Subject: Gantry palletizer for small packing halls

Hello,

We fit out packing lines for food and drinks firms whose halls are too small for a normal palletizing cell. We need a four-axis Cartesian gantry palletizing robot that picks cartons from the end of a line and stacks them on a pallet. We expect to place 40 a year.

Cartons measure 395 x 266 x 305 mm and weigh 10 kg. Some customers will go down to 150 mm high. They arrive singly through one long side of the machine, on rollers whose tops are 565 mm above the floor. The robot must carry 40 kg and make eight cycles a minute. The load stands on a 1,200 x 800 mm EUR pallet on the floor and reaches 1,800 mm, pallet included. A hand pallet truck must be able to drive in and take it out.

With its doors shut, the machine has 3.2 x 2.4 m of floor and 5.2 m of clear height. It may weigh 1,100 kg without pallet and cartons. Everything has to come in through a doorway 2.4 m wide and 2.4 m high.

Some customers own picking heads already. These bolt to an ISO 9409-1 flange with six M10 screws on a 125 mm circle, so the robot must offer that flange.

The halls are dry, with cardboard dust, and run two shifts. People walk past on every side. Nobody may reach the moving parts, and a door may open only when everything stands still. The supply is 400 V three-phase, 6 kW at most, and compressed air at 6 bar.

Our fitters install and service the machines with hand tools and a hoist.

Regards,
Line Projects

---

**What the stack and the roof ask of the lift**

The lowest carton to set down is a 150 mm one on the 144 mm pallet, so the gripping face must come down to 294 mm. The highest is a 305 mm carton carried over a finished 1,800 mm load, 2,105 mm plus clearance. I set the range at 275 to 2,175 mm, a stroke of 1,900.

A single column loses here. Its guides on the bridge end 3,425 mm above the floor, and its top must still be in them at the bottom of the stroke. Raised, it would stand at 3,425 + 1,900 = 5,325 mm, through the 5.2 m limit. I use a telescope of ratio 2. A column travels 950 mm, and a belt round a wheel at each of its ends moves a ram twice as far. Raised, it stands at 4,645 mm.

**One frame for gantry and guard**

The frame is 2,780 x 1,835 mm and 2,815 high. Its short bay holds the conveyor and the control cabinet, its long bay the pallet. A cabinet 355 deep outside the end would bring the length to 3,190 mm and leave 10 mm of the floor space. Between two posts it also closes its opening as a guard, except for a gap under the lintel and one over the base rail.

Posts and beams are 100 mm square S235 tube with 2 mm walls. With the carriage at one end of the bridge, one long beam takes about 185 kg. At the middle of its 1,660 mm span that gives 1,815 x 1.66 / 4 = 753 N m, or 30 MPa and 0.7 mm of sag, without help from the bearer beside it.

The doorway decides the seam at 2,150 mm. The lower frame is 2,140 mm tall and the upper 675 over its module pads. Two rings of 100 x 50 tube meet there, and steel sleeves let M10 bolts clamp them without crushing the walls.

The pallet door opens 1,660 mm between its posts, less 140 at each corner for a knee bracket. The rail under it hangs on the right leaf and swings away on a ball castor, which leaves the floor clear for the truck.

**Running straight on a welded frame**

X and Y run on grooved track rollers over 10 mm ground rods set in aluminium extrusions. Profile rails would need seats milled along the whole of each extrusion. Lugs clamp each X module at five pads, and shims from 3 to 7 mm thick bring both modules into one plane.

The hanging parts stand off the bridge by 220 to 337 mm, a moment of about 376 N m. Over rods 135 mm apart this puts 700 N on each of four Y rollers, plus 220 N of weight. A lowered head adds a long lever, so X and Y accelerate at 1.5 m/s² with the head up and only 0.5 with it down.

**Drives**

One 1 kW servo with an 8:1 gearbox drives both X belts through a cross shaft. With two servos, a fault in one would rack the bridge. The near belt's largest share of the peak torque, 61 x 185 / 248 = 46 N m, twists the 30 x 3 tube by 0.9°, or 0.5 mm at the belt. About 248 kg at 1.5 m/s² needs 372 N, and the drive gives 764 N. At 3,000 rpm it runs 1.25 m/s. Y has the same drive and less to move.

The lifting belt feels the column once and the ram, head and load twice: (28 + 2 x 106) x 9.81 = 2,354 N. On a 20-tooth pulley that is 75 N m, against a gearbox rated at 120. The 8 N m motor brake holds 8 x 20 / 0.0318 = 5,030 N, twice the load. Should it fail, the head would drop on whoever stands below, so the pulley's shaft must get a second spring brake. To hold twice the load it needs 2 x 75 = 150 N m. Its size, a longer shaft and the moment at which it closes have still to be worked out, and the column's cheeks leave it only 100 mm from the shaft's axis. Two idlers wrap the belt round the pulley so that twelve teeth carry, 12 x 460 = 5,520 N.

The fourth axis turns in a crossed roller bearing, driven by a 400 W servo through 20:1 and a 2.5:1 belt. A pin between two pads stops it just past -90 and +180°.

**Holding and presenting a carton**

The rollers bring each carton up to a fixed stop and a pneumatic pusher lays it against a side guide, so it is always picked at the same place. Two foam-faced vacuum grippers, 130 x 630 mm, hold it from above; jaws would need gaps between stacked cartons. The head floats 35 mm on four posts, and a switch reports when it lands.

**Making forty a year**

Tube is sawn and welded, and sheet is laser cut and folded. Both need no tools of their own and suit changes between orders. The long module sections are extruded because rod grooves, belt channels and screw ports run their full length. Housings and carriage plates are milled from 6061, since their bearing seats and roller holes need machining anyway. Pulley shafts are turned from C45. Motors, gearboxes, belts, bearings, rails, grippers and all cabinet gear are bought.

**Cables and air**

Cables for the bridge leave the cabinet roof, climb to a tray on the far beam and follow X, Y and Z in three energy chains. The last chain glides over a hood on the column and ends at the ram. A signal cable and the air hose pass through the turning spindle's 22 mm bore.

**Assembly and service**

The lower frame is levelled on five feet and anchored, then takes the conveyor. The upper frame is bolted on, and the cabinet set in. X modules are built on the bench, shimmed and clamped, one as the datum. Bridge, column, ram, rotary unit and head follow, then the fixed guards and the upper panes. Jack screws tension the axis belts. With its belt slack and its covers off, an X or Y pulley comes out sideways, together with its shaft and bearings.

**Check against the brief**

- Floor space: met. 2,842 x 2,094 mm of the 3,200 x 2,400, over handles, upper panes, drives and the motor shelf.
- Height: met, 4,645 of 5,200 mm at the top of the stroke.
- Doorway: met, with the frame split. The lower part is 1,835 mm wide over its posts and 2,140 tall, against 2,400 each way.
- Mass: to be weighed. I aimed at 800 kg; the parts add up to about 940 with the panes, still under 1,100.
- Load height and 150 mm cartons: met, with 70 mm under a carried 305 mm carton and 19 mm to spare at the bottom.
- Rollers at 565 mm, pallet on the floor: met, with 50 mm rollers on axles 540 mm up.
- Truck access: to be tested. The floor is clear, but one of the door's lower knee brackets ends 10 mm from the pallet's path, so the truck has to drive in straight. That bracket must be shortened before the trial.
- 40 kg: met by the drives, to be tested for the grip. One 395 x 266 carton covers 42 cells of 24 mm, which at 0.3 bar of vacuum pull 570 N. That is nearly six times a 10 kg carton, where the trade asks for twice, but only 1.45 times 40 kg. No single carton weighs that much, and a 40 kg load that covers all 66 cells is held with 570 x 66 / 42 = 896 N, 2.3 times its weight. The 0.3 bar must still be shown on cardboard.
- Eight cycles a minute: missed on the low layers, to be tested on the others, and the weakest point. A 1.3 m crossing takes 1.3/1.2 + 1.2/1.5 = 1.9 s. Two of them leave 3.7 s of the 7.5. On the top layer, vertical travel alone takes about 3 s at 1 m/s, so lifting and crossing must overlap. With the head down, a crossing takes 2 x √(1.3/0.5) = 3.2 s, and two leave 1 s, too little to grip and set down. The X rollers bear no less than the Y rollers, so stronger ones on both axes must allow 1.5 m/s² there too. Their load with the head at its lowest has still to be worked out, and with it the rods and the grooves of both extrusions. The low layers must then be timed.
- Flange: met, ISO 9409-1-125-6-M10.
- Supply: met, with little to spare. The motors' ratings total 4.6 kW, about 5.4 kW drawn at 85% efficiency if all ran at full rating, and the 24 V supply adds 0.24 kW. That is 5.6 of the 6 kW, but the axes ask less: the lift 2,354 N x 0.5 m/s = 1.2 kW, X and Y at most 372 N x 1.25 m/s = 0.5 kW each. With the two small motors this makes about 2.7 kW at the shafts. Air is at 6 bar.
- Guarding: missed while the lift has only one brake and the gaps over and under the cabinet are open, otherwise to be validated. Four guard locks release only at standstill. Over guards that ended at 2.2 m people could reach the head, so 3 mm panes close the upper frame as far as its beams. Above the cabinet a steel plate does this and leaves a 20 mm slot for the cables. The grippers can reach past the guards at both ends of Y and at the far end of X, so the drives' safely limited position holds them back, and keeps them 120 mm from that slot. Below it, between the cabinet's roof and the lintel, 58 mm are still open. An arm fits through there and can reach the head, so a perforated steel strip, which lets the cabinet's air out, must close this gap. Another 58 mm are open between the cabinet's floor and the base rail, within an arm's reach of the lowered head. A second strip must close them, with openings for the fan's air, the cables and the hoses. The carton window has a light curtain, but the feeding conveyor must bring a tunnel to keep people at a safe distance.
- Hand tools and a hoist: met. Four M16 eye bolts take the hoist and the gantry is screwed together. A conveyor drive belt welded in place would take a heated tool, so it comes endless, like those between the rollers. It hangs on its roller before the conveyor's drive side is bolted on, and a new one means taking that side off again. A head pulley shrunk onto its spindle would have to be warmed, so a taper bush with two screws clamps it.
- Dust and two shifts: to be tested. Bearings are sealed, rail blocks have wipers and the cabinet has filters, but 8 x 60 x 16 x 250 is 1.9 million cycles a year. How long the belts, track rollers and rail blocks last at that rate must be worked out before release.

The model that follows has neither the second brake, nor the strips over and under the cabinet, nor the shorter knee bracket, nor the new X and Y rollers yet, and I won't release it without them.

design.py (build123d, millimetres) builds the pieces and their assembly, and ends with product, the parts list, where each made piece names the folder of its shop programs. Part 1 of 6:

FILE: design.py
"""Four-axis Cartesian palletizer: a guard frame, a belt gantry, a telescopic column and a turning vacuum head."""

import math
from contextlib import contextmanager

from build123d import *


# Frame. x runs from the infeed end, y from the middle, z from the floor.
LENGTH, WIDTH, TOP = 2780, 1835, 2815
BASE, SPLIT = 60, 2150  # underside of the base ring; seam between lower and upper frame
POST = 100
SQUARE = (POST, POST, 2, 4)  # tubes: width, height, wall, corner radius
FLAT = (POST, 50, 1.5, 3)
GATE = (POST, POST, 1.5, 3)
BEARER = (40, POST, 2, 4)
SKID = (160, 50, 1.5, 3)
LIGHT = (20, 20, 1.5, 2)
UPRIGHT = (60, 40, 2, 4)
SHORT_BAY = 820
LONG_BAY = LENGTH - 3 * POST - SHORT_BAY
END_BAY = WIDTH - 2 * POST
SIDE_Y = (WIDTH - POST) / 2
MID_X = 1.5 * POST + SHORT_BAY
SILL, LINTEL = BASE + POST, SPLIT - FLAT[1]  # bottom and top of the lower openings
UPPER_POST = TOP - POST - SPLIT
SKID_Y, SKID_L = 430, MID_X + POST / 2 - SKID[0]
RING_BOLT = 170  # from the ends of a middle rail
SLEEVE_D, SLEEVE_WALL, RIVET_NUT = 20, 4, (7, 9, 10, 5.5)  # rivet nut M5: body, head, length as set, thread
EYE_X, BOSS_D = 165, 35
GUSSET_T, BIG_GUSSET, SMALL_GUSSET, GUSSET_TOE = 3, (210, 250), (110, 110), 12
GUSSET_HOLES = [(35, 35), (135, 35), (35, 135)]
SMALL_GUSSET_HOLE, CABLE_SLOT, HOSE_OUT = 40, 20, (MID_X - 80, SPLIT + FLAT[1] + 137)  # for the plate over the cabinet; where the air hose passes it
CORNER_PLATE, CORNER_T, CORNER_HOLES, FOOT_GUSSET_Y = (170, 170), 5, [(30, 30), (110, 30), (30, 110)], 20
KNEE, KNEE_T, KNEE_DEEP, KNEE_START, KNEE_HOLE, KNEE_Y, KNEE_SCREW_Y = 140, 3, 50, 25, 95, 45, 15
FOOT_Y, FOOT_OUT, FOOT_Z, FOOT_PLATE = 590, 70, 100, (120, 120, 10)
FOOT_H, SILL_FOOT_OUT, SILL_TAB_D, FOOT_BACKING_H = 35, 35, 90, 88
FOOT_LUG, MIDDLE_FOOT_X = (90, 40, 5), 240  # the lugs for M12 floor anchors, and the foot beside the pallet door
GATE_GAP, GATE_DROP, GATE_PACKER = (6, 4), 4, 100  # the pallet door's sill swings with its right leaf
PALLET_GUIDE, PALLET_GUIDE_Y, PALLET_ARMS, PALLET_FLARE = (45, 6), (-450, 600), (-410, 420), (150, 12)  # beside the pallet
PALLET_STOP_X, PALLET_STOP_Z, PALLET_PLAY, PLUG_T = 350, 86, 1, 4

# Doors and guards
LEAF = {LONG_BAY: 824, END_BAY: 810, SHORT_BAY: 810}
LEAF_GAP, DOOR_GAP, LEAF_SCREW = 4, 6, 300
LEAF_Y = (LIGHT[0] - POST) / 2
BAR_Z = (SILL + LINTEL) / 2
HINGE_D, HINGE_L, HINGE_Z, DOOR_SWING, CABINET_SWING = 14, 80, 780, 180, 177
HANDLE_PITCH, HANDLE_IN, HANDLE_OUT = 150, 20, 55
KICK_H, KICK_T, DOOR_STOP = 90, 2, (100, 35, 5)
HANDLE_PLATE, SPACER = (110, 60), (30, 20, 6)  # spacers are picked from 3 to 9 thick to suit the welded opening
PANE_T, PANE_INSET, PANE_LAP, PANE_HOLE, PANE_PILOT = 3, 2, 3, 6.5, 3.7  # clear polycarbonate; its holes leave room to expand
PANE_ROWS = (-920, -600, -200, 200, 600, 920)
UPPER_PANE_ROWS, UPPER_PANE_EDGE = (SPLIT + FLAT[1] / 2, TOP - POST + 12), 10  # screwed to the upper rails and the beams, from outside
CARTON_WINDOW, CARTON_WINDOW_Z = (-320, 340), (280, 890)
CURTAIN, CURTAIN_ROWS = (26, 30, 370), PANE_ROWS[1:3]  # light curtain across the carton window
INTERLOCK, INTERLOCK_X, INTERLOCK_Y, INTERLOCK_PITCH = (120, 40, 35), 75, 0, 90  # a guard lock for each leaf
TONGUE_BASE, TONGUE, TONGUE_PITCH, TONGUE_Z = (50, 6, 13), (16, 34, 6), 34, LINTEL - DOOR_GAP - LIGHT[1] / 2
STATION, STATION_AT, STATION_PITCH = (56, 45, 120), (0, 1300), 140  # stop and reset, on the working side where no open door covers them

# Toothed belts AT10
PITCH, TOOTH_H, TOOTH_TIP, TOOTH_ROOT, BELT_T, BELT_W, CORD = 10, 2.5, 5, 7, 2.1, 50, 0.93
TEETH, WHEEL_TEETH, HEAD_TEETH, PINION_TEETH, HEAD_BELT_W = 20, 30, 40, 16, 25


def tip_radius(teeth):
    return round(teeth * PITCH / (2 * math.pi) - CORD, 1)


BELT_Z = tip_radius(TEETH) + BELT_T  # back of a module's belt over its pulley axis
JAW, Y_JAW_L, JAW_PLAY, PAD_T = (50, 72, 12.5), 70, 0.1, 20  # the one Y belt is held by seven teeth
JAW_SCREWS = [(x, y) for x in (-15, 15) for y in (-30.5, 30.5)]
TAKE_UP = 5

# Pulley housings, shafts and covers
SHAFT_D, SHAFT_FIT, PULLEY_W, HUB_W, HUB_D = 35, 0.01, 54, 58, 42
BIG_BEARING, SMALL_BEARING = (35, 62, 14), (20, 47, 14)  # 6007-2RS and 6204-2RS
KEY, KEY_SEAT, KEY_L, SHORT_KEY_L = (10, 8), 5, 40, 22  # DIN 6885 A
X_HOUSING, Y_HOUSING = (98, 122, 96), (122, 146, 124)  # along the module, along the shaft, high
BORE_D, COVER, COVER_T, COVER_R, SPIGOT, RELIEF_D = 74, 86, 10, 8, 22, 54
COVER_SCREWS = [(x, z) for x in (-35, 35) for z in (-35, 35)]
WINDOW, WINDOW_Z, NECK_T, BEARING_PLAY = (64, 13), 29.5, 8, 0.3  # each outer ring has this axial play, so that no cover clamps through the balls
X_STRIKE_T, Y_STRIKE_T, Y_TIES = 8, 10, [(y, z) for y in (-55, 55) for z in (-48, 48)]
PORTS = [(y, z) for y in (-18, 18) for z in (8, -15)]
GROOVE, GROOVE_AT = (3.5, 2), 20
SHAFT_END, STUB_D, STUB_L = 5, 30, 35
SOCKET_DEEP, SOCKET_KEY = 42, (6, 12.8, 34)  # keyway width, top from the axis, length
COUPLING_D, CROSS_WALL = 55, 3

# Servo motors, frame 130, and planetary gearboxes, size 80
MOTOR, MOTOR_FLANGE, MOTOR_PILOT, MOTOR_SHAFT, MOTOR_CAP = 130, 12, (110, 6), (22, 45), (84, 25)
MOTOR_SCREWS = [(x, y) for x in (-51.3, 51.3) for y in (-51.3, 51.3)]
AXIS_MOTOR_L, LIFT_MOTOR_L, HEAD_MOTOR_L, PLUG_OUT = 125, 190, 85, 28
GEAR_D, GEAR_L, GEAR_PLATE, GEAR_PILOT, GEAR_SHAFT = 80, 123, 16, (60, 3), (20, 40)
AXIS_RATIO, LIFT_RATIO = 8, 20

# X modules
MODULE_Y, X_PULLEY, X_SPAN, X_AXIS_Z = 745, 10, 2390, 74
X_HALF, X_UNDER, PROFILE_TOP, X_ROD_Z = 43, 59, 31, 2
CHANNEL, CHANNEL_FLOOR, RETURN_WAY, WALL = 37, 16.5, (-36, -26), 3.5
ROD_D, ROD_SUNK, ROD_PLAY = 10, 2.5, 0.2
ROLLER_D, ROLLER_W, ROLLER_OFF, ROLLER_DROP, ECCENTRIC = 42, 19, 24, 31, 0.75
NUT_RECESS, NUT_FLOOR = 34, 12
LUG, LUG_NOSE, LUG_PITCH, LUG_SCREW, LUG_X, LUG_STEP, LUGS = (100, 24, 22), (4.5, 12, 17), 50, 12, 200, 510, 5
LUG_HEEL, LUG_RELIEF, LUG_HOLE = 5, 0.5, 10  # a lug stands on its heel and its nose; its holes let the module be lined up
PAD_Y, MODULE_SHIM_T = (-72, 92), 5  # a pad's ends from the module's middle, outward
MODULE_PAD_T = X_AXIS_Z - X_UNDER - MODULE_SHIM_T
STRIP, STRIP_Y = (24, 1.5), 80
PLATE_T, X_PLATE, X_JAW = 25, (310, 176), 125
END_T, END_SCREW, END_LEG = 6, 15, 60
BUFFER, BUFFER_Y, X_BUFFER_Z, Y_BUFFER_Z = (40, 40), 50, 20, 8  # in line with the carriage plates; X brings 200 J to four of them, Y 115 J to two
SADDLE, SADDLE_LEDGE, SADDLE_DOWN, SADDLE_SIDE = (20, 170, 75), 20, 47.5, (-70, -25, 25, 70)
SWITCH, SWITCH_PITCH = (40, 16, 8), 26  # reference switches
X_SWITCH, Y_SWITCH = (52, -37), 688  # each senses a steel end plate of its carriage, shortly before the buffer

# Bridge and Y carriage
BRIDGE_X, Y_SPAN, Y_AXIS_Z, Y_HALF, Y_UNDER = 270, 1870, 236, 70, 69
Y_ROD_Z, SIDE_SLOTS, TOP_SLOT = BELT_Z + PAD_T - ROLLER_DROP, (-45, -8), 50
SLOT, SLOT_LIP, SLOT_W, SLOT_DEEP, CELL = 8.2, 4.5, 16, 12.2, 40  # slot 8 of the 40 mm profile system
CARRIAGE_Y, Y_PLATE, Y_JAW, Y_ROLLERS, Y_REACH = 320, (300, 400), 160, (-150, -50, 50, 150), 510  # the stops keep the rotary unit off the bearers
Y_PLATE_Z = Y_AXIS_Z + BELT_Z + PAD_T
ANGLE, ANGLE_W, ANGLE_T, ANGLE_HOLE, ANGLE_X = 40, 28, 6, 22, (20, 56)
X_TRAY, X_TRAY_AT, X_TRAY_HOLES, TRAY_T = (1400, 165, 40), 1820, (-600, -300, 0, 300, 600), 1.5
Y_TRAY, Y_TRAY_OFF, Y_TRAY_Z, Y_TRAY_ARM, ARM_T, ARM_W = (1630, 106, 40), 222, 155, 600, 4, 40
SHELF, SHELF_Y, SHELF_LAP, SHELF_PITCH, SHELF_T = (155, 185, 30), -72, 30, 110, 3
MOTOR_SHELF, MOTOR_SHELF_PITCH = (270, 200, 40), 60
Y_STOP, Y_STOP_HEEL, Y_STOP_TOP, Y_STOP_SCREW = (40, 50), 22, 26, (13, 20)  # width and height; the screw's place and the metal under its head

# Energy chains
X_CHAIN, Y_CHAIN, Z_CHAIN, CHAIN_WALL, CHAIN_PITCH = (60, 116, 30), (60, 80, 30), (24, 50, 22), 3, 30  # an end link's length, width and height
X_CHAIN_Y, X_CHAIN_AT, X_CHAIN_END, Y_CHAIN_AT, CHAIN_POST = 1020, 1520, 300, -135, 50  # the posts give the Y loop a radius of 90

# Lift drive and telescope; heights from the frame's top
LIFT_X, LIFT_Z, LIFT_BOX, LIFT_POCKET = 300, 465, ((-75, 120), (-151, 147), 50), (-45, 116, 15)
LIFT_TIES = [(x, z) for x in (-35, 52) for z in (-132, 132)] + [(-61, 0)]
LIFT_FEET, LIFT_FOOT_Y, LIFT_EYE, LIFT_TOE = (-96, 95), 25, 85, (-107, 20)  # screwed from above through the toe, and from below beside the bridge
IDLER_D, BELT_BED, SHIM_T, AXLE_COLLAR = 80, 0.2, 2, 26  # the taut belt's back beds into its idlers
IDLER_SEAT = SMALL_BEARING[1] - 0.01  # M7, for a turning outer ring
COLUMN_X, COLUMN, COLUMN_Z, COLUMN_WEB, COLUMN_VOID = 490, (90, 100), (170, 1605), 32.5, (57, 78)
COLUMN_PORT, LIFT_RANGE = (24, 43.5), (-910, 40)
RAIL, RAIL_L, RAIL_PITCH, RAIL_X, LIFT_RAIL_Z, RAM_RAIL_Z = 15, 1200, 60, 23.5, 900, 995  # size 15 profile rail
BLOCK, BLOCK_H, BLOCK_HOLES, BLOCK_GAP = (61.4, 34), 28, 26, 4.3
SEAT, CHEEK_T, CHEEK_END = (16, 1), 18, 4  # each rail lies against the inner wall of a milled seat, and a shim under the cheek makes up its depth
CHEEK_IN = COLUMN[1] / 2 + BLOCK_H
CHEEK_OUT = CHEEK_IN + CHEEK_T
LIFT_CHEEK_H, LIFT_CHEEK_X, LIFT_BLOCK_Z, LIFT_BAR_Z, LIFT_CHEEK_SCREWS = 290, (-90, -48), 90, 115, [(-80, z) for z in (-130, -25, 25, 130)]
RAM_CHEEK_H, RAM_CHEEK_Z, RAM_CHEEK_X, RAM_BLOCK_Z, RAM_BAR_Z, RAM_SCREW_Z, RAM_LAP = 210, 1425, (48, 63, 75, 150), 70, 75, 60, 16
BAR_T, BAR_SCREW = 12, 12
WHEEL_BACK = tip_radius(WHEEL_TEETH) + BELT_T
BAR_X = WHEEL_BACK + BAR_T / 2
ANCHOR_L, ANCHOR_T, ANCHOR_LEDGE, ANCHOR_Z, ANCHOR_SCREW, ANCHOR_CLAMP = 80, 21, 3, (189, 1575), (-32, -14), (-30, 0, 30)
ANCHOR_TAIL, TAIL_CLAMP, TAIL_UNDERCUT = 60, (60, 90), 13  # the lower anchor carries the load, on fourteen teeth
LIFT_RUN, LIFT_BELT_L = (ANCHOR_Z[0] - ANCHOR_L // 2 - ANCHOR_TAIL, ANCHOR_Z[1] + ANCHOR_L // 2), 1830  # the belt's length includes its loop in the housing
ANCHOR_PIN, ANCHOR_PIN_AT, ANCHOR_PIN_SUNK, ANCHOR_JACK = (8, 24), 4, 14, 7  # the belt pulls on these pins, through two jack screws
ANCHOR_RELIEF, ANCHOR_SLOT = 6, ANCHOR_PIN[1] - ANCHOR_PIN_SUNK + 1
IDLER_X = COLUMN_X - COLUMN[0] / 2 - ANCHOR_T - BELT_T - IDLER_D / 2 - LIFT_X
IDLER_Z = 48  # the belt wraps 220 degrees of the pulley: twelve teeth carry
STOP, STOP_X, STOP_SCREW, STOP_BUFFER, LIFT_BUFFER = (32, 53, 30), 16.5, 8, 37, (32, 32)
WHEEL_OFF, FORK_IN, FORK_TOP, CAP, HOOD_SCREW, HOOD_SINK = 60, 33, 47, (84, 5), (36, 38), 5
FORK_GAP, FORK_JACK = 8, 38  # jack bolts under the forks tension the telescope belt, from -4 to +8 at each end
HOOD_R, DRUM_R, HOOD_T, BAND_T, HOOD_SKIRT, LINER_T = 125, 100, 4, 2, 45, 0.5
KEEPER, KEEPER_SCREWS = (25, 70), [(HOOD_R - 10, z) for z in (-30, 10)]
RAM_X, RAM, RAM_Z = 607, 80, (-10, 1530)
CLIP, CLIP_T, CLIP_HOLE = (50, 80, 36), 3, 8
RAM_WINDOW, HOSE_WINDOW_Z, MOTOR_WINDOW_Z = 22, 70, 300  # the cables leave the ram

# Rotary unit and head; x from the C axis, heights from the frame's top
C_X, C_SPAN = 555, 160.4  # the span suits a belt 610 long
ROTARY_X, ROTARY_W, ROTARY_H, LID_T, RAM_FOOT_T, RAM_FOOT_END = (-100, 213), 186, 70, 10, 20, 95
ROTARY_POCKET, ROTARY_DEEP, ROTARY_SEAT = ((-75, 200), 142, 20), 55, 3
FOOT_SCREWS = [(x, y) for x in (-85, 80) for y in (-82, 82)]
LID_END, MOTOR_PLATE, MOTOR_PLATE_SLIDE = 100, (108, 209), 3  # a gauge reaches the belt through the gap between the two
LID_SCREWS = [(x, y) for x in (122, 190) for y in (-82, 82)]
PULL_TAB, PULL_SCREWS = (50, 35), [(y, -24) for y in (-15, 15)]
C_RANGE, C_OVERRUN, C_STOP_R, C_PIN, C_PAD = (-90, 180), 3, 76, (12, 22), (20, 10)  # a pin runs in a groove under the housing, between two pads
C_PIN_HOLE = C_PIN[0] - 0.02  # the m6 pin is pressed in
LID_Z = RAM_Z[0] - RAM_FOOT_T
RING, RING_INNER, RING_OUTER, RING_GAP = (55, 120, 15), 65, 105, (82, 88)  # crossed roller bearing and its bolt circles
RING_Z = LID_Z - LID_T - ROTARY_DEEP - ROTARY_SEAT + RING[2]
HEAD_BELT_Z, HEAD_PULLEY_W, SPINDLE_D, SPINDLE_BORE, SPINDLE_FLANGE, SPINDLE_CIRCLE = -55, 26, 38, 22, (76, 8), 40
HEAD_BUSH, BUSH_GRIP = (57, 9.5, 8), 0.04  # taper clamping bush: its diameter and the holes of its two screws; how far they close it on the spindle
DOWEL, SET_SCREW_L, BELT_RIM = (5, 16), 8, (3.5, 1.5)  # a flange under the pulley and one over the pinion guide the belt
FLOAT, FLOAT_Z, FLOAT_POST, FLOAT_COLLAR = (255, 190, 12), -112, (20, 102), (36, 25)
FLOAT_BUSH, FLOAT_WASHER, FLOAT_SWITCH = (32, 42), (40, 4), (102, 28)  # the head hangs on the washers by its weight, and rises when it lands
COLLAR_BORE = FLOAT_POST[0] - 0.04  # pressed on
BUSH_SEAT, BUSH_PLAY = FLOAT_BUSH[0] - 0.04, 0.1  # plain bushes, pressed in, bear the head's tilting moment
FLOAT_POSTS = [(x, y) for x in (-102, 102) for y in (-70, 70)]
TOOL_Z = FLOAT_Z - FLOAT[2] - FLOAT_POST[1]
TOOL_BODY, TOOL_FLANGE, TOOL_BORE, TOOL_CIRCLE = (100, 64), (160, 12), 50, 80
CHANGE_CIRCLE, CHANGE_PILOT, CHANGE_PIN, CHANGE_HOLE = 125, (80, 6), (10, 20), 10.02  # ISO 9409-1-125-6-M10
PIN_SHANK, PIN_HEAD, PIN_LAND, PIN_WAIST = CHANGE_PIN[0] + 0.024, 9.98, 2, 7  # a diamond pin with a p6 shank, which only clocks the head
NECK, NECK_BORE, NECK_CIRCLE, NECK_PILOT = (70, 58), 30, 50, 4
NECK_Z = TOOL_Z - TOOL_BODY[1] - TOOL_FLANGE[1]
DRUM, DRUM_TOP, DRUM_WALL = (250, 60), 8, 12
DRUM_Z = NECK_Z - TOOL_FLANGE[1] - NECK[1]
DECK, DECK_HOLE, DECK_SCREW = (330, 280, 10), 80, 140
DECK_Z = DRUM_Z - DRUM[1]
MEMBER_Y, MEMBER_Z = (DECK[1] - CELL) / 2, DECK_Z - DECK[2] - CELL
SIDE_H, SIDE_T = 214, 5
HOLDER, HOLDER_ROD, HOLDER_SCREW = (56, 55, 70), 33, 19
HEAD_ROD, HEAD_COLLAR, GRIPPER_X = (20, 198), (28, 12), 70
ROD_Y = DECK[1] / 2 + HOLDER_ROD
MOUNT, MOUNT_SCREWS = (120, 110, 10), [(x, y) for x in (-45, 45) for y in (-40, 40)]
GRIPPER, GRIPPER_OFF, FOAM_T, EJECTOR = (130, 630, 45), 85, 20, (80, 140, 30)
GRIPPER_Z = MEMBER_Z + HOLDER[2] / 2 - HEAD_ROD[1] - MOUNT[2]
VALVES, VALVE_Y, VALVE_Z, VALVE_PITCH, VALVE_SOCKET = (40, 170, 70), 25, 130, 140, 73

# Conveyor: rollers along x, cartons travel toward +y
CONVEYOR_X, CONVEYOR_W, CONVEYOR_Y, CONVEYOR_T = 520, 646, (-890, 165), 3
ROLL_D, ROLL_PITCH, ROLLS, ROLL_Y, ROLL_Z, AXLE_D = 50, 75, 14, -855, 540, 12
CORD_D, CORD_R, CORD_X = 6, 21.5, (270, 285, 300)  # round belts
SIDE_Z, END_Z, LEG, LEG_TOP, LEG_BOLTS = (330, 556), (290, 490), (60, 5), 500, [(u, z) for u in (20, 45) for z in (360, 410, 460)]
SIDE_LIP = 25
DRIVE_Z, DRIVE_BOX, DRIVE_PITCH, DRIVE_SHAFT = 400, (70, 80, 110), 60, (14, 50)
STOP_TOP, STOP_L, STOP_Y, SLEEPER_Y = 770, 660, CONVEYOR_Y[1] + CONVEYOR_T, 158
STOP_POSTS = (-(STOP_L + UPRIGHT[0]) / 2, (STOP_L + UPRIGHT[0]) / 2)
STOP_TIE = (60, 40, 8)  # ties each stop post to a leg, so that the conveyor's sides take the cartons' blows
SENSOR_WINDOW, SENSOR_FACE, SENSOR_NUT = 25, STOP_Y + 5, (17, 4)  # the sensor is sunk in the stop, between two nuts on its back wall
STOP_Z, SENSOR_X, GUIDE, GUIDE_Z, GUIDE_X, GUIDE_BRACKET_W = 640, 458, (50, 6), 605, 710, 56  # the sensor sees a carton anywhere in the lane
GUIDE_Y, GUIDE_FLARE, ENTRY_Y, ENTRY_FLARE = (-630, 150), (200, 10), (-730, -290), (80, 30)  # the straight length; the flare's length and angle
GUIDE_POSTS, ENTRY_POSTS, PUSHER_POSTS = [[ROLL_Y + (k + 0.5) * ROLL_PITCH for k in gaps] for gaps in ((5, 9), (3, 6), (9, 12))]  # between two rollers
GUIDE_BOLTS, GUIDE_POST = (475, 505), (30, 5)
PUSHER_Y, PUSHER_FLARE, PUSHER_SCREW = (-230, 155), (40, 30), 12  # it pushes each carton against the right guide
YOKE_IN, YOKE_T, YOKE_POST, YOKE_Z, YOKE_REACH, YOKE_SCREWS = 3, 6, 20, 503, 140, [(x, y) for x in (57, 117) for y in (-20, 20)]  # under the rollers
CYLINDER, CYLINDER_CAP, CYLINDER_Z, CYLINDER_BOLT, SLIDE = (50, 45), 30, 440, (15, 490), (120, 60)

# Cabinet, between the far posts of the short bay
CABINET_DEEP, CABINET_Z, CABINET_T, CABINET_LIP, CABINET_DOOR_Z = 355, (220, 2040), 1.5, 40, 690
CABINET_X = POST + SHORT_BAY / 2
CABINET_BACK = WIDTH / 2 - CABINET_DEEP
CABINET_W = SHORT_BAY - 2 * SPACER[2]
DOOR_W, DOOR_RIM = CABINET_W - 2 * CABINET_LIP - 2 * LEAF_GAP, 20
DOOR_H = CABINET_Z[1] - CABINET_DOOR_Z - 2 * LEAF_GAP
DOOR_Z = (CABINET_Z[1] + CABINET_DOOR_Z) / 2
LOCK_X, LOCK_Z, LOCK_DEEP, STOP_BUTTON, PANEL_THREAD, DOOR_HINGE_Z = 325, 400, 26, (250, 150), 22, 500
SEAL_FRAME, GASKET = 20, (12, 6)  # the door's rim squeezes the foam by a third
SCREEN, SCREEN_BODY, SCREEN_Z = (230, 170, 8), (190, 135, 35), 150
SCREEN_SCREWS = [(x, y) for x in (-105, 105) for y in (-75, 75)]
EARTH_STUD, DOOR_EARTH = (5, 12), (306, -350)  # a clinch stud, flush with the door's face
PANEL, PANEL_Z, STANDOFF, EARTH_AT = (680, 1250, 3), 1370, (25, 20), (60, -560)
EARTH_LUG, WASHER_T = (7.5, 6, 5.6, 1), 1.2  # barrel's start, length and diameter; ring's thickness
PANEL_SCREWS = [(x, z) for x in (-315, 315) for z in (-600, 600)]
DRIVE, DRIVE_ROW, DRIVE_XS = (85, 180, 190), 400, (-240, -120, 0, 120, 240)
FILTER, FILTER_AT, RESISTOR, RESISTOR_AT = (60, 110, 220), (-240, -470), (80, 40, 260), (240, -450)
AIR_UNIT, AIR_UNIT_AT, APRON_Y = (90, 70, 160), (120, 480), WIDTH / 2 - 2 * CABINET_T  # outside, on the apron
ISOLATOR, ISOLATOR_AT, ISOLATOR_PLATE, ISOLATOR_PITCH = (64, 64, 70), (-220, 615), (66, 8), 52
DIN_L, DIN_ROWS, DIN_SCREWS = 600, (120, -150), (-285, 285)  # top-hat rail 35 x 7.5, EN 60715
DIN_UNITS = {  # row, place along it, width, depth, height
    "Motion controller": (0, -170, 180, 90, 100), "Power supply": (0, -20, 60, 120, 125), "Safety relay": (0, 60, 67.5, 110, 100), "Terminal row": (0, 180, 150, 50, 60),
    "Breaker row": (1, -60, 180, 70, 85), "Contactor pair": (1, 130, 90, 95, 80)}
GLAND_D, GLAND_Y, GLAND_XS, MAINS_GLAND = 20, 775, range(265, -20, -35), (-220, 720)
MAINS_PLUG, PLUG_X = (64, 130), 240  # CEE 16 A, IEC 60309, stowed under the cabinet
FAN, FAN_AT, FAN_PITCH, FILTER_T = (120, 38), (150, 740), 105, 10
VENT, VENT_AT, VENT_HOLE, VENT_PITCH = (260, 80, 35), (-200, 862), (200, 50), 236  # a hooded filter under the lintel

# The work: a EUR pallet and its cartons
PALLET, PALLET_X, CARTON, CARTON_GAP = (800, 1200, 144), 1570, (395, 266, 305), 2
CONVEYOR_CARTON_X = GUIDE_X - GUIDE[1] - CARTON[1] / 2

X, Y, Z = Vector(1, 0, 0), Vector(0, 1, 0), Vector(0, 0, 1)
SIDES = (-1, 1)
THREAD_PITCH = {3: 0.5, 4: 0.7, 5: 0.8, 6: 1, 8: 1.25, 10: 1.5, 12: 1.75, 16: 2}
CLEARANCE = {4: 4.5, 5: 5.5, 6: 6.6, 8: 9, 10: 11, 12: 12.5}
COUNTERBORE = {4: 8, 5: 10, 6: 11, 8: 14}
ON_FACE = (Align.CENTER, Align.CENTER, Align.MIN)
IN_FACE = (Align.CENTER, Align.CENTER, Align.MAX)


# Features, used inside a builder. "out" is the way that points out of the face.
def facing(point, out):
    return Location(Plane(origin=Vector(point), z_dir=out))


def both(half):
    return (-half, half)


def circle_of(diameter, count, z, start=45):
    turns = [math.radians(start + k * 360 / count) for k in range(count)]
    return [(diameter / 2 * math.cos(t), diameter / 2 * math.sin(t), z) for t in turns]


def block(xs, ys, zs, mode=Mode.ADD):
    with Locations((sum(xs) / 2, sum(ys) / 2, sum(zs) / 2)):
        Box(abs(xs[1] - xs[0]), abs(ys[1] - ys[0]), abs(zs[1] - zs[0]), mode=mode)


def boss(points, out, d, height):
    with Locations(*[facing(p, out) for p in points]):
        Cylinder(d / 2, height, align=ON_FACE)


def drill(points, out, d, depth):
    with Locations(*[facing(p, out) for p in points]):
        Cylinder(d / 2, depth, align=IN_FACE, mode=Mode.SUBTRACT)


def clear(points, out, m, depth, sink=0):
    drill(points, out, CLEARANCE[m], depth)
    if sink:
        drill(points, out, COUNTERBORE[m], sink)


def countersink(points, out, m, depth):
    drill(points, out, CLEARANCE[m], depth)
    with Locations(*[facing(p, out) for p in points]):
        Cone(m / 2, 1.12 * m + 0.05, 0.62 * m + 0.05, align=IN_FACE, mode=Mode.SUBTRACT)


def rivet_holes(points, out, wall):
    body, head = RIVET_NUT[:2]
    drill(points, out, body, wall)
    with Locations(*[facing(p, out) for p in points]):
        Cone(body / 2, head / 2, (head - body) / 2, align=IN_FACE, mode=Mode.SUBTRACT)


def tap(points, out, m, depth):
    """A blind thread, with its core hole three pitches deeper."""
    drill(points, out, m, depth)
    drill(points, out, round(m - THREAD_PITCH[m] + 0.01, 1), depth + 3 * THREAD_PITCH[m])


def seat(point, out, d, depth, lead=0.5):
    """A bore with a lead-in chamfer."""
    drill([point], out, d, depth)
    with Locations(facing(point, out)):
        Cone(d / 2, d / 2 + lead, lead, align=IN_FACE, mode=Mode.SUBTRACT)


def turned(steps, start=0, edge=0.5):
    """Half section of a stepped round piece, (diameter, length) up from start, its outer corners chamfered."""
    points, z = [(0, start)], start
    for k, (d, length) in enumerate(steps):
        r = d / 2
        points += [(r - edge, z), (r, z + edge)] if k == 0 or steps[k - 1][0] < d - 2 * edge else [(r, z)]
        z += length
        points += [(r, z - edge), (r - edge, z)] if k == len(steps) - 1 or steps[k + 1][0] < d - 2 * edge else [(r, z)]
    with BuildSketch(Plane.XZ) as half:
        Polygon(*points, (0, z), align=None)
    return half.sketch


def folded(plane, points, t, radius=None):
    """Section of a bent sheet along its middle line; the inside radius is one thickness unless given."""
    with BuildSketch(plane) as section:
        with BuildLine():
            FilletPolyline(*points, radius=(radius or t) + t / 2)
        trace(line_width=t)
    return section.sketch


def tube_section(plane, size):
    w, h, wall, r = size
    with BuildSketch(plane) as section:
        RectangleRounded(w, h, r)
        RectangleRounded(w - 2 * wall, h - 2 * wall, r - wall, mode=Mode.SUBTRACT)
    return section.sketch


def t_slots(places):
    """T-slots in a section; each place is on the outline, its y pointing out."""
    half = [(SLOT / 2, 1), (SLOT / 2, -SLOT_LIP), (SLOT_W / 2, -SLOT_LIP), (SLOT_W / 2, 3.5 - SLOT_DEEP), (SLOT_W / 2 - 3.5, -SLOT_DEEP)]
    with Locations(*places):
        Polygon(*[(-u, v) for u, v in half], *half[::-1], align=None, mode=Mode.SUBTRACT)


# Frame
def lying_tube(size, length):
    with BuildPart() as tube:
        extrude(tube_section(Plane.YZ, size), amount=length / 2, both=True)
    return tube.part


def standing_tube(size, length):
    with BuildPart() as tube:
        extrude(tube_section(Plane.XY, size), amount=length, dir=Z)
    return tube.part


def lower_post(faces):
    with BuildPart() as post:
        add(standing_tube(SQUARE, SPLIT - BASE))
        for out, inward in faces:
            rivet_holes([out * POST / 2 + inward * KNEE_SCREW_Y + Z * (z - BASE) for z in (SILL + KNEE_HOLE, LINTEL - KNEE_HOLE)], out, SQUARE[2])
    return post.part


def make_corner_post():
    return lower_post([(X, Y), (Y, X)])


def make_middle_post():
    return lower_post([(X, Y), (-X, Y)])


def station_screws(y):
    return [(STATION_AT[0], y, STATION_AT[1] + z) for z in both(STATION_PITCH / 2)]


def make_button_post():
    with BuildPart() as post:
        add(make_corner_post())
        rivet_holes([(x, y, z - BASE) for x, y, z in station_screws(-POST / 2)], -Y, SQUARE[2])
    return post.part


def make_upper_post():
    return standing_tube(SQUARE, UPPER_POST)


def leaf_middles(bay):
    return [0] if bay == SHORT_BAY else both((bay - LEAF[bay]) / 2 - LEAF_GAP)


def opening_holes(bay, z, out):
    rivet_holes([(x + dx, LEAF_Y, z) for x in leaf_middles(bay) for dx in both(LEAF_SCREW)], out, SQUARE[2])
    rivet_holes([(x, KNEE_SCREW_Y, z) for x in both(bay / 2 - KNEE_HOLE)], out, SQUARE[2])


def base_rail(bay):
    with BuildPart() as rail:
        add(lying_tube(SQUARE, bay))
        opening_holes(bay, POST / 2, Z)
    return rail.part


def interlock_screws(z, middles=both(INTERLOCK_X)):
    return [(middle + x, INTERLOCK_Y, z) for middle in middles for x in both(INTERLOCK_PITCH / 2)]


def ring_bolts(bay, z):
    return [(x, 0, z) for x in both(bay / 2 - RING_BOLT)]


def seam_rail(bay, seam):
    """A rail at the seam of the two frames, which lies toward seam; the bolts' sleeves pass through that wall."""
    with BuildPart() as rail:
        add(lying_tube(FLAT, bay))
        clear(ring_bolts(bay, FLAT[1] / 2), Z, 10, FLAT[1])
        drill(ring_bolts(bay, seam.Z * FLAT[1] / 2), seam, SLEEVE_D + 1, FLAT[2])
    return rail.part


def middle_rail(bay):
    with BuildPart() as rail:
        add(seam_rail(bay, Z))
        opening_holes(bay, -FLAT[1] / 2, -Z)
        if bay != SHORT_BAY:
            rivet_holes(interlock_screws(-FLAT[1] / 2), -Z, FLAT[2])
    return rail.part


def make_short_base_rail():
    return base_rail(SHORT_BAY)


def make_long_base_rail():
    return base_rail(LONG_BAY)


def make_end_base_rail():
    return base_rail(END_BAY)


def make_gate_sill():
    return lying_tube(GATE, LONG_BAY - sum(GATE_GAP))


def make_gate_packer():
    with BuildPart() as packer:
        Box(GATE_PACKER, LIGHT[0], DOOR_GAP + GATE_DROP, align=ON_FACE)
    return packer.part


def make_short_middle_rail():
    return middle_rail(SHORT_BAY)


def make_long_middle_rail():
    return middle_rail(LONG_BAY)


def make_end_middle_rail():
    return middle_rail(END_BAY)


def upper_pane_xs(bay):
    count = bay // 270
    return [(k / (count - 1) - 0.5) * (bay - 60) for k in range(count)]


def upper_rail(bay):
    with BuildPart() as rail:
        add(seam_rail(bay, -Z))
        drill([(x, -FLAT[0] / 2, 0) for x in upper_pane_xs(bay)], -Y, PANE_PILOT, FLAT[2])
    return rail.part


def make_short_upper_rail():
    return upper_rail(SHORT_BAY)


def make_long_upper_rail():
    return upper_rail(LONG_BAY)


def make_end_upper_rail():
    return upper_rail(END_BAY)


def make_bolt_sleeve():
    with BuildPart() as tube:
        Cylinder(SLEEVE_D / 2, 2 * (FLAT[1] - FLAT[2]))
        Hole(SLEEVE_D / 2 - SLEEVE_WALL)
    return tube.part


def make_rivet_nut():  # as set, without the collar that swells behind the wall
    body, head, length, thread = RIVET_NUT
    with BuildPart() as nut:
        boss([(0, 0, 0)], -Z, body, length)
        Cone(body / 2, head / 2, (head - body) / 2, align=IN_FACE)
        drill([(0, 0, 0)], Z, 5, length)
        drill([(0, 0, 0)], Z, 5.6, length - thread)
    return nut.part


def make_base_tie():
    return lying_tube(SQUARE, END_BAY)


def make_sleeper():
    return lying_tube(FLAT, SHORT_BAY)


def make_cross_skid():
    return lying_tube(SKID, WIDTH)


def make_skid():
    return lying_tube(SKID, SKID_L)


def mitred_beam(length):
    with BuildPart() as beam:
        add(lying_tube(SQUARE, length))
        with BuildSketch():
            Polygon((-length / 2, -POST / 2), (length / 2, -POST / 2), (length / 2 - POST, POST / 2), (POST - length / 2, POST / 2), align=None)
        extrude(amount=POST, both=True, mode=Mode.INTERSECT)
    return beam.part


def make_long_beam():
    with BuildPart() as beam:
        add(mitred_beam(LENGTH))
        drill([(x, 0, POST / 2) for x in both(LENGTH / 2 - EYE_X)], Z, BOSS_D, POST)
        rivet_holes([(X_TRAY_AT + x - LENGTH / 2, -POST / 2, 0) for x in X_TRAY_HOLES], -Y, SQUARE[2])
        for middle, bay in ((SHORT_X, SHORT_BAY), (LONG_X, LONG_BAY)):  # in two rows, as the far beam lies upside down
            drill([(middle + x - LENGTH / 2, -POST / 2, z) for x in upper_pane_xs(bay) for z in both(TOP - POST / 2 - UPPER_PANE_ROWS[1])], -Y, PANE_PILOT, SQUARE[2])
    return beam.part


def make_end_beam():
    with BuildPart() as beam:
        add(mitred_beam(WIDTH))
        drill([(x, -POST / 2, UPPER_PANE_ROWS[1] - TOP + POST / 2) for x in upper_pane_xs(END_BAY)], -Y, PANE_PILOT, SQUARE[2])
    return beam.part


def make_bearer():
    return lying_tube(BEARER, LENGTH - 2 * POST)


def make_eye_boss():
    with BuildPart() as sleeve:
        revolve(turned([(BOSS_D, POST)], -POST), Axis.Z)
        tap([(0, 0, 0)], Z, 16, 32)
    return sleeve.part


def lug_screws(z):
    return [(x, y, z) for x in both(LUG_PITCH / 2) for y in both(X_HALF + LUG_SCREW)]


def make_module_pad():
    t = MODULE_PAD_T
    with BuildPart() as pad:
        block(both(LUG[0] / 2), PAD_Y, (0, t))
        fillet(pad.edges().filter_by(Axis.Z), 5)
        drill(lug_screws(t), Z, 8, t)
        drill([(0, STRIP_Y, t)], Z, 5, t)
    return pad.part


def make_module_shim():
    """Picked from 3 to 7 thick for each pad, so that both modules lie in one plane on the welded frame."""
    with BuildPart() as shim:
        Box(LUG[0], 2 * (X_HALF + LUG[1]), MODULE_SHIM_T, align=IN_FACE)
        fillet(shim.edges().filter_by(Axis.Z), 3)
        clear(lug_screws(0), Z, 8, MODULE_SHIM_T)
    return shim.part


def make_cover_strip():
    width, t = STRIP
    with BuildPart() as strip:
        block((-LUG[0] / 2, (LUGS - 1) * LUG_STEP + LUG[0] / 2), both(width / 2), (0, t))
        clear([(k * LUG_STEP, 0, t) for k in range(LUGS)], Z, 6, t)
    return strip.part


def gusset(size, t):
    with BuildPart() as plate:
        with BuildSketch():
            Polygon((0, 0), (size[0], 0), (size[0], GUSSET_TOE), (GUSSET_TOE, size[1]), (0, size[1]), align=None)
        extrude(amount=t)
    return plate.part


def make_large_gusset():
    with BuildPart() as plate:
        add(gusset(BIG_GUSSET, GUSSET_T))
        clear([(x, y, GUSSET_T) for x, y in GUSSET_HOLES], Z, 10, GUSSET_T)
    return plate.part


def make_small_gusset():
    with BuildPart() as plate:
        add(gusset(SMALL_GUSSET, GUSSET_T))
        clear([(SMALL_GUSSET_HOLE, SMALL_GUSSET_HOLE, GUSSET_T)], Z, 5, GUSSET_T)
    return plate.part


def make_corner_plate():
    with BuildPart() as plate:
        add(gusset(CORNER_PLATE, CORNER_T))
        clear([(x, y, CORNER_T) for x, y in CORNER_HOLES], Z, 10, CORNER_T)
    return plate.part


def make_knee_bracket():
    bend, mid, toe = 2 * KNEE_T, KNEE_T / 2, 30
    with BuildPart() as knee:
        with BuildSketch(Plane.XZ):
            with BuildLine():
                Polyline((toe, KNEE), (bend, KNEE), (bend, KNEE_START), (KNEE_START, KNEE_START), (KNEE_START, bend), (KNEE, bend), (KNEE, toe))
                RadiusArc((KNEE, toe), (toe, KNEE), KNEE)
            make_face()
        extrude(amount=KNEE_T, dir=-Y)
        extrude(folded(Plane.YZ.offset(KNEE_START), [(-mid, KNEE_START), (-mid, mid), (-KNEE_DEEP, mid)], KNEE_T), amount=KNEE - KNEE_START, dir=X)
        extrude(folded(Plane.XY.offset(KNEE_START), [(KNEE_START, -mid), (mid, -mid), (mid, -KNEE_DEEP)], KNEE_T), amount=KNEE - KNEE_START, dir=Z)
        clear([(KNEE_HOLE, KNEE_SCREW_Y - KNEE_Y, KNEE_T)], Z, 5, KNEE_T)
        clear([(KNEE_T, KNEE_SCREW_Y - KNEE_Y, KNEE_HOLE)], X, 5, KNEE_T)
    return knee.part


def make_foot_plate():
    length, width, t = FOOT_PLATE
    with BuildPart() as plate:
        block((t, length), both(width / 2), (0, t))
        chamfer(plate.edges().filter_by(Axis.Z).group_by(Axis.X)[-1], 20)
        drill([(FOOT_OUT, 0, t)], Z, 16, t)
    return plate.part


def make_foot_backing():  # leads the foot's moment into the tube's top and bottom walls
    _, width, t = FOOT_PLATE
    with BuildPart() as plate:
        block((0, t), both(width / 2 + t), both(FOOT_BACKING_H / 2))
    return plate.part


def make_sill_tab():
    t = FOOT_PLATE[2]
    with BuildPart() as tab:
        with BuildSketch():
            Circle(SILL_TAB_D / 2)
            Rectangle(SILL_TAB_D, SILL_FOOT_OUT + 80, align=(Align.CENTER, Align.MIN))
        extrude(amount=t)
        drill([(0, 0, t)], Z, 10, t)
    return tab.part


def make_levelling_foot():
    """Its lug, toward +x, is anchored to the floor on site."""
    base, m, stud = 100, 16, 160
    reach, width, t = FOOT_LUG
    with BuildPart() as foot:
        with BuildSketch(Plane.XZ):
            Polygon((0, 0), (base / 2, 0), (base / 2, t), (m, FOOT_H - 14), (m / 2, FOOT_H - 14), (m / 2, FOOT_H + stud), (0, FOOT_H + stud), align=None)
        revolve(axis=Axis.Z)
        extrude(hexagon(1.5 * m, FOOT_H), amount=-9)
        with BuildSketch():
            with Locations((reach / 2, 0)):
                SlotCenterToCenter(reach, width)
        extrude(amount=t)
        drill([(reach, 0, t)], Z, 13, t)
    return foot.part


CASTOR_H = BASE - GATE_DROP - FOOT_PLATE[2]


def make_sill_castor():  # its ball turns in the cup; drawn in one with it
    with BuildPart() as castor:
        revolve(turned([(56, 26), (24, CASTOR_H - 36), (10, 25)], 10, 1), Axis.Z)
        with Locations((0, 0, 20)):
            Sphere(20)
    return castor.part


def make_pallet_guide():
    """Its face lies on x = 0; the entry flares toward -x."""
    (height, t), (start, end), (flare, lean) = PALLET_GUIDE, PALLET_GUIDE_Y, (PALLET_FLARE[0], math.radians(PALLET_FLARE[1]))
    with BuildPart() as guide:
        line = [(-t / 2, end), (-t / 2, start), (-t / 2 - flare * math.sin(lean), start - flare * math.cos(lean))]
        extrude(folded(Plane.XY, line, t), amount=height / 2, both=True)
    return guide.part


PALLET_GUIDE_X = PALLET_X - PALLET[0] / 2 - PALLET_PLAY
PALLET_STOP_L = END_BAY / 2 - PALLET[1] / 2 - PALLET_PLAY - PLUG_T


def make_pallet_guide_arm():
    return standing_tube(UPRIGHT, PALLET_GUIDE_X - PALLET_GUIDE[1] - MID_X - POST / 2)


def make_pallet_stop():
    return standing_tube(UPRIGHT, PALLET_STOP_L)


def make_eye_bolt():  # DIN 580 M16
    with BuildPart() as bolt:
        revolve(turned([(16, 27), (35, 6)], -27), Axis.Z)
        with Locations((0, 0, 6)):
            Cone(16, 4, 6, align=ON_FACE)
        with Locations(Location((0, 0, 30.5), (90, 0, 0))):
            Torus(24.5, 7)
    return bolt.part


# Doors and guards: a welded frame, and a clear pane screwed to its inner face
def make_door_stile():
    with BuildPart() as stile:
        add(standing_tube(LIGHT, LINTEL - SILL - 2 * DOOR_GAP))
        drill([(0, LIGHT[0] / 2, BAR_Z - SILL - DOOR_GAP + z) for z in PANE_ROWS], Y, PANE_PILOT, LIGHT[2])
    return stile.part


def bar_length(bay):
    return LEAF[bay] - 2 * LIGHT[0]


def handle_screws(bay, y):
    return [(HANDLE_IN + x - bar_length(bay) / 2, y, 0) for x in (0, HANDLE_PITCH)]


def guard_rail(bay):
    with BuildPart() as rail:
        add(lying_tube(LIGHT, bar_length(bay)))
        clear([(x, 0, LIGHT[1] / 2) for x in both(LEAF_SCREW)], Z, 6, LIGHT[1], LIGHT[2])  # wide for their M5; the heads pass through the near wall
    return rail.part


def handle_bar(bay):
    with BuildPart() as bar:
        add(lying_tube(LIGHT, bar_length(bay)))
        clear(handle_screws(bay, LIGHT[0] / 2), Y, 6, LIGHT[0], LIGHT[2])
    return bar.part


def tongue_screws(bay, y):
    return [(INTERLOCK_X - leaf_middles(bay)[1] + x, y, 0) for x in both(TONGUE_PITCH / 2)]


def lock_bar(bay):
    with BuildPart() as bar:
        add(lying_tube(LIGHT, bar_length(bay)))
        rivet_holes(tongue_screws(bay, LIGHT[0] / 2), Y, LIGHT[2])
    return bar.part


def make_long_lock_bar():
    return lock_bar(LONG_BAY)


def make_short_lock_bar():
    return lock_bar(END_BAY)


def make_long_bar():
    return lying_tube(LIGHT, bar_length(LONG_BAY))


def make_short_bar():
    return lying_tube(LIGHT, bar_length(END_BAY))


def make_long_guard_rail():
    return guard_rail(LONG_BAY)


def make_short_guard_rail():
    return guard_rail(END_BAY)


def make_long_handle_bar():
    return handle_bar(LONG_BAY)


def make_short_handle_bar():
    return handle_bar(END_BAY)


def make_kick_plate():
    with BuildPart() as plate:
        block(both(bar_length(SHORT_BAY) / 2), (0, KICK_T), (0, KICK_H))
    return plate.part


def make_handle_plate():
    return gusset(HANDLE_PLATE, KICK_T)


def make_spacer():
    with BuildPart() as spacer:
        Box(*SPACER, align=ON_FACE)
        clear([(0, 0, SPACER[2])], Z, 6, SPACER[2])
    return spacer.part


def pane_screws(bay, y):
    return [(x, y, BAR_Z + z) for x in both((LEAF[bay] - LIGHT[0]) / 2) for z in PANE_ROWS]


def pane(bay):
    """It lies on y = 0."""
    edge = DOOR_GAP + LIGHT[1] - PANE_LAP
    with BuildPart() as sheet:
        block(both(LEAF[bay] / 2 - PANE_INSET), (0, PANE_T), (SILL + edge, LINTEL - edge))
        fillet(sheet.edges().filter_by(Axis.Y), 4)
        drill(pane_screws(bay, PANE_T), Y, PANE_HOLE, PANE_T)
    return sheet.part


def make_long_pane():
    return pane(LONG_BAY)


def make_short_pane():
    return pane(END_BAY)


def make_infeed_pane():
    """The cartons pass through its window. The feeding conveyor brings a tunnel, which keeps people at the curtain's safety distance."""
    (left, right), (low, high) = CARTON_WINDOW, CARTON_WINDOW_Z
    with BuildPart() as sheet:
        add(pane(SHORT_BAY))
        with BuildSketch(Plane.XZ):
            with Locations(((left + right) / 2, (low + high) / 2)):
                RectangleRounded(right - left, high - low, 15)
        extrude(amount=PANE_T, dir=Y, mode=Mode.SUBTRACT)
    return sheet.part


def upper_pane_screws(bay, y):
    return [(x, y, z) for x in upper_pane_xs(bay) for z in UPPER_PANE_ROWS]


def upper_pane(bay):
    """Its back lies on y = 0, on the frame's outer face."""
    low, high = UPPER_PANE_ROWS
    with BuildPart() as sheet:
        block(both(bay / 2 + PANE_LAP), (-PANE_T, 0), (low - UPPER_PANE_EDGE, high + UPPER_PANE_EDGE))
        fillet(sheet.edges().filter_by(Axis.Y), 4)
        drill(upper_pane_screws(bay, -PANE_T), -Y, PANE_HOLE, PANE_T)
    return sheet.part


def make_short_upper_pane():
    return upper_pane(SHORT_BAY)


def make_long_upper_pane():
    return upper_pane(LONG_BAY)


def make_end_upper_pane():
    return upper_pane(END_BAY)


def cable_plate_screws(y):
    return [(x, y, z) for x in both(SHORT_BAY / 2 - SMALL_GUSSET_HOLE) for z in (SPLIT + FLAT[1] + SMALL_GUSSET_HOLE, TOP - POST - SMALL_GUSSET_HOLE)]


def make_cable_plate():
    """Closes the upper frame over the cabinet; its back lies on y = 0. The cables pass under it, and the air hose through its notch."""
    x, z = SHORT_X - HOSE_OUT[0], HOSE_OUT[1]
    with BuildPart() as plate:
        block(both(SHORT_BAY / 2 - 2), (-KICK_T, 0), (SPLIT + FLAT[1] + CABLE_SLOT, TOP - POST - 2))
        block((-SHORT_BAY / 2, x + 8), both(POST), (z - 8, z + 8), Mode.SUBTRACT)
        clear(cable_plate_screws(-KICK_T), -Y, 5, KICK_T)
    return plate.part


def make_light_curtain():
    """It looks toward +x."""
    width, deep, height = CURTAIN
    ears = both((CURTAIN_ROWS[1] - CURTAIN_ROWS[0]) / 2)
    with BuildPart() as curtain:
        block(both(width / 2), (0, deep), both(height / 2))
        fillet(curtain.edges().filter_by(Axis.Z).group_by(Axis.Y)[-1], 3)
        block(both(LIGHT[0] / 2), (0, 3), both(ears[1] + 12))
        block((width / 2 - 1, width), (8, deep - 8), both(height / 2 - 10), Mode.SUBTRACT)  # the lenses' window
        clear([(0, 3, z) for z in ears], Y, 5, 3)
    return curtain.part


def make_stop_station():
    """Its back lies on y = 0."""
    width, deep, height = STATION
    with BuildPart() as box:
        block(both(width / 2), (-deep, 0), both(height / 2))
        fillet(box.edges().filter_by(Axis.Y), 6)
        block(both(10), (-3, 0), both(STATION_PITCH / 2 + 10))
        for d, out in ((18, 16), (30, 8)):
            boss([(0, -deep, height / 4)], -Y, d, out)
        boss([(0, -deep - 16, height / 4)], -Y, 40, 12)  # the mushroom
        boss([(0, -deep, -height / 4)], -Y, 28, 10)  # reset
        clear([(0, -3, z) for z in both(STATION_PITCH / 2)], -Y, 5, 3)
    return box.part


def make_door_stop():
    with BuildPart() as tab:
        block(both(DOOR_STOP[0] / 2), (0, DOOR_STOP[2]), (0, DOOR_STOP[1]))
        chamfer(tab.edges().filter_by(Axis.Y).group_by(Axis.Z)[-1], 10)
    return tab.part


def make_handle():
    with BuildPart() as handle:
        with BuildSketch():
            with BuildLine():
                FilletPolyline((0, 0), (0, 8 - HANDLE_OUT), (HANDLE_PITCH, 8 - HANDLE_OUT), (HANDLE_PITCH, 0), radius=30)
            trace(line_width=16)
        extrude(amount=12, both=True)
        drill([(x, 0, 0) for x in (0, HANDLE_PITCH)], Y, 6, 12)
    return handle.part


def make_door_hinge_pin():
    """Welded to the post on its -x side."""
    r = HINGE_D / 2
    with BuildPart() as half:
        boss([(0, 0, -HINGE_L / 2)], Z, HINGE_D, HINGE_L / 2 - 4)
        block((-2 * r, -1), (r - 4, r), (-HINGE_L / 2, -5))
        boss([(0, 0, -4)], Z, 7, 28)
        boss([(0, 0, 24)], Z, 9, 4)
    return half.part


def make_door_hinge_socket():
    r = HINGE_D / 2
    with BuildPart() as half:
        boss([(0, 0, -4)], Z, HINGE_D, HINGE_L / 2 + 4)
        block((1, 2 * r), (r - 4, r), (1, HINGE_L / 2))
        drill([(0, 0, -4)], -Z, 7.1, 28)
        drill([(0, 0, 23.9)], -Z, 9.2, 4.3)
    return half.part


def make_door_interlock():
    """Hangs under the lintel; the tongue's tip lands on its damped stop, and its bolt drops into the tongue."""
    length, deep, height = INTERLOCK
    with BuildPart() as switch:
        block(both(length / 2), (INTERLOCK_Y - deep / 2, INTERLOCK_Y + deep / 2), (-height, 0))
        fillet(switch.edges().filter_by(Axis.Y).group_by(Axis.Z)[0], 4)
        block(both(TONGUE[0] / 2 + 3), (-deep, INTERLOCK_Y + deep / 4), [TONGUE_Z - LINTEL + z for z in both(TONGUE[2] / 2 + 3)], Mode.SUBTRACT)
        boss([(0, INTERLOCK_Y + deep / 2, -height / 2)], Y, 22, 14)  # escape release
        clear(interlock_screws(0, [0]), Z, 5, height)
    return switch.part


def make_interlock_tongue():
    length, t, height = TONGUE_BASE
    with BuildPart() as tongue:
        block(both(length / 2), (0, t), both(height / 2))
        block(both(TONGUE[0] / 2), (t, t + TONGUE[1]), both(TONGUE[2] / 2))
        chamfer(tongue.edges().filter_by(Axis.Z).group_by(Axis.Y)[-1], 3)
        drill([(0, TONGUE[1] - 6, height)], Z, 9, 2 * height)
        clear([(x, t, 0) for x in both(TONGUE_PITCH / 2)], Y, 5, t)
    return tongue.part

def tray(size):
    length, width, height = size
    y, z = (width - TRAY_T) / 2, TRAY_T / 2
    with BuildPart() as channel:
        extrude(folded(Plane.YZ, [(-y, height), (-y, z), (y, z), (y, height)], TRAY_T), amount=length / 2, both=True)
        chamfer(channel.edges().filter_by(Axis.Y).group_by(Axis.Z)[-1], 15)
    return channel.part


X_TRAY_SCREW = 25


def chain_screws(x, y, z):
    return [(x + u, y, z) for u in both(CHAIN_PITCH / 2)]


def chain_end(size, holes):
    """The end link of an energy chain."""
    length, width, height = size
    with BuildPart() as link:  # the links between two ends are left out
        Box(*size, align=ON_FACE)
        fillet(link.edges().filter_by(Axis.Y).group_by(Axis.Z)[-1], height / 3)
        block(both(length), both(width / 2 - 2 * CHAIN_WALL), (CHAIN_WALL, height), Mode.SUBTRACT)
        clear(holes, Z, 6, CHAIN_WALL)
    return link.part


def make_x_chain_end():
    return chain_end(X_CHAIN, chain_screws(0, 0, CHAIN_WALL))


def make_y_chain_end():
    return chain_end(Y_CHAIN, chain_screws(0, 0, CHAIN_WALL))


def make_z_chain_end():
    return chain_end(Z_CHAIN, [(0, y, CHAIN_WALL) for y in both(CLIP_HOLE)])


def make_chain_post():
    with BuildPart() as post:
        extrude(hexagon(10, 0), amount=CHAIN_POST)
        drill([(0, 0, 0)], -Z, 6, 14)
        drill([(0, 0, CHAIN_POST)], Z, 6, 14)
    return post.part


def make_x_tray():
    with BuildPart() as channel:
        add(tray(X_TRAY))
        clear(chain_screws(X_CHAIN_AT - X_TRAY_AT, X_CHAIN_Y - (WIDTH + X_TRAY[1]) / 2, TRAY_T), Z, 6, TRAY_T)
        clear([(x, -X_TRAY[1] / 2, X_TRAY_SCREW) for x in X_TRAY_HOLES], -Y, 5, TRAY_T)
        drill([(x, X_TRAY[1] / 2, X_TRAY_SCREW) for x in X_TRAY_HOLES], Y, 14, TRAY_T)  # for the key
    return channel.part


def make_y_tray():
    with BuildPart() as channel:
        add(tray(Y_TRAY))
        clear([(x, y, TRAY_T) for x in both(Y_TRAY_ARM) for y in both(Y_TRAY[1] / 2 - 14)] + chain_screws(-Y_CHAIN_AT, 0, TRAY_T), Z, 6, TRAY_T)
    return channel.part


# Conveyor
CONVEYOR_L = CONVEYOR_Y[1] - CONVEYOR_Y[0]
ROLL_YS = [ROLL_Y + k * ROLL_PITCH for k in range(ROLLS)]
DRIVEN_ROLL = ROLLS - 2
DRIVE_Y = ROLL_YS[DRIVEN_ROLL]
DRIVE_SCREWS = [(DRIVE_Y + y, DRIVE_Z + z) for y in both(DRIVE_PITCH / 2) for z in both(DRIVE_PITCH / 2)]


def make_conveyor_leg():
    size, wall = LEG
    with BuildPart() as leg:
        with BuildSketch():
            Polygon((0, 0), (size, 0), (size, wall), (wall, wall), (wall, size), (0, size), align=None)
        extrude(amount=LEG_TOP - SILL)
        drill([(u, 0, z - SILL) for u, z in LEG_BOLTS], -Y, 6, wall)
        drill([(0, u, z - SILL) for u, z in LEG_BOLTS], -X, 6, wall)
    return leg.part


def side_bolts(x):
    return [(x, y, z) for u, z in LEG_BOLTS for y in (CONVEYOR_Y[0] + u, CONVEYOR_Y[1] - u)]


def end_bolts(y):
    return [(x, y, z) for u, z in LEG_BOLTS for x in both(CONVEYOR_W / 2 - u)]


def guide_bolts(x, posts):
    return [(x, y, z) for y in posts for z in GUIDE_BOLTS]


CYLINDER_Y = sum(PUSHER_POSTS) / 2


def cylinder_bolts(x):
    return [(x, CYLINDER_Y + y, CYLINDER_BOLT[1]) for y in both(CYLINDER_BOLT[0])]


def conveyor_side(out):
    """Its inner face lies on x = 0; the lower edge is folded outward."""
    t, face = CONVEYOR_T, out * CONVEYOR_T
    with BuildPart() as side:
        section = [(face / 2, SIDE_Z[1]), (face / 2, SIDE_Z[0] + t / 2), (out * SIDE_LIP, SIDE_Z[0] + t / 2)]
        extrude(folded(Plane.XZ.offset(-CONVEYOR_Y[0]), section, t), amount=CONVEYOR_L, dir=Y)
        clear([(face, y, ROLL_Z) for y in ROLL_YS], X * out, 8, t)
        with BuildSketch(Plane.YZ):
            with Locations(*[(y + ROLL_PITCH / 2, SIDE_Z[1] + 12) for y in ROLL_YS[:-1]]):
                Circle(22)
        extrude(amount=t, both=True, mode=Mode.SUBTRACT)
        clear(side_bolts(face) + cylinder_bolts(face) + guide_bolts(face, GUIDE_POSTS if out > 0 else ENTRY_POSTS), X * out, 6, t)
        if out > 0:
            drill([(face, DRIVE_Y, DRIVE_Z)], X, 30, t)
            clear([(face, y, z) for y, z in DRIVE_SCREWS], X, 6, t)
    return side.part


def make_conveyor_side():
    return conveyor_side(-1)


def make_conveyor_drive_side():
    return conveyor_side(1)


def feed_bolts(y):
    return [(x, y, END_Z[1] - z) for x in both(22) for z in (90, 115)]


def make_conveyor_end():
    with BuildPart() as plate:
        block(both(CONVEYOR_W / 2 + CONVEYOR_T), (-CONVEYOR_T, 0), END_Z)
        fillet(plate.edges().filter_by(Axis.Y), 5)
        clear(end_bolts(0), Y, 6, CONVEYOR_T)
        drill([(0, 0, END_Z[1] - 45)], Y, 40, CONVEYOR_T)
        clear(feed_bolts(0), Y, 8, CONVEYOR_T)  # for the feeding conveyor
    return plate.part


def make_roller_tube():
    half = CONVEYOR_W / 2 - 3
    with BuildPart() as tube:
        revolve(turned([(ROLL_D, 2 * half)], -half, 1), Axis.Z)
        with Locations(*[(0, 0, x) for x in CORD_X]):
            Torus(CORD_R, CORD_D / 2 + 0.05, mode=Mode.SUBTRACT)
            add(groove_mouth(), mode=Mode.SUBTRACT)
        drill([(0, 0, CORD_X[0] - 10)], Z, ROLL_D - 3, half + CORD_X[0] - 25)
        drill([(0, 0, half)], Z, AXLE_D + 0.1, 2 * half)
    return tube.part
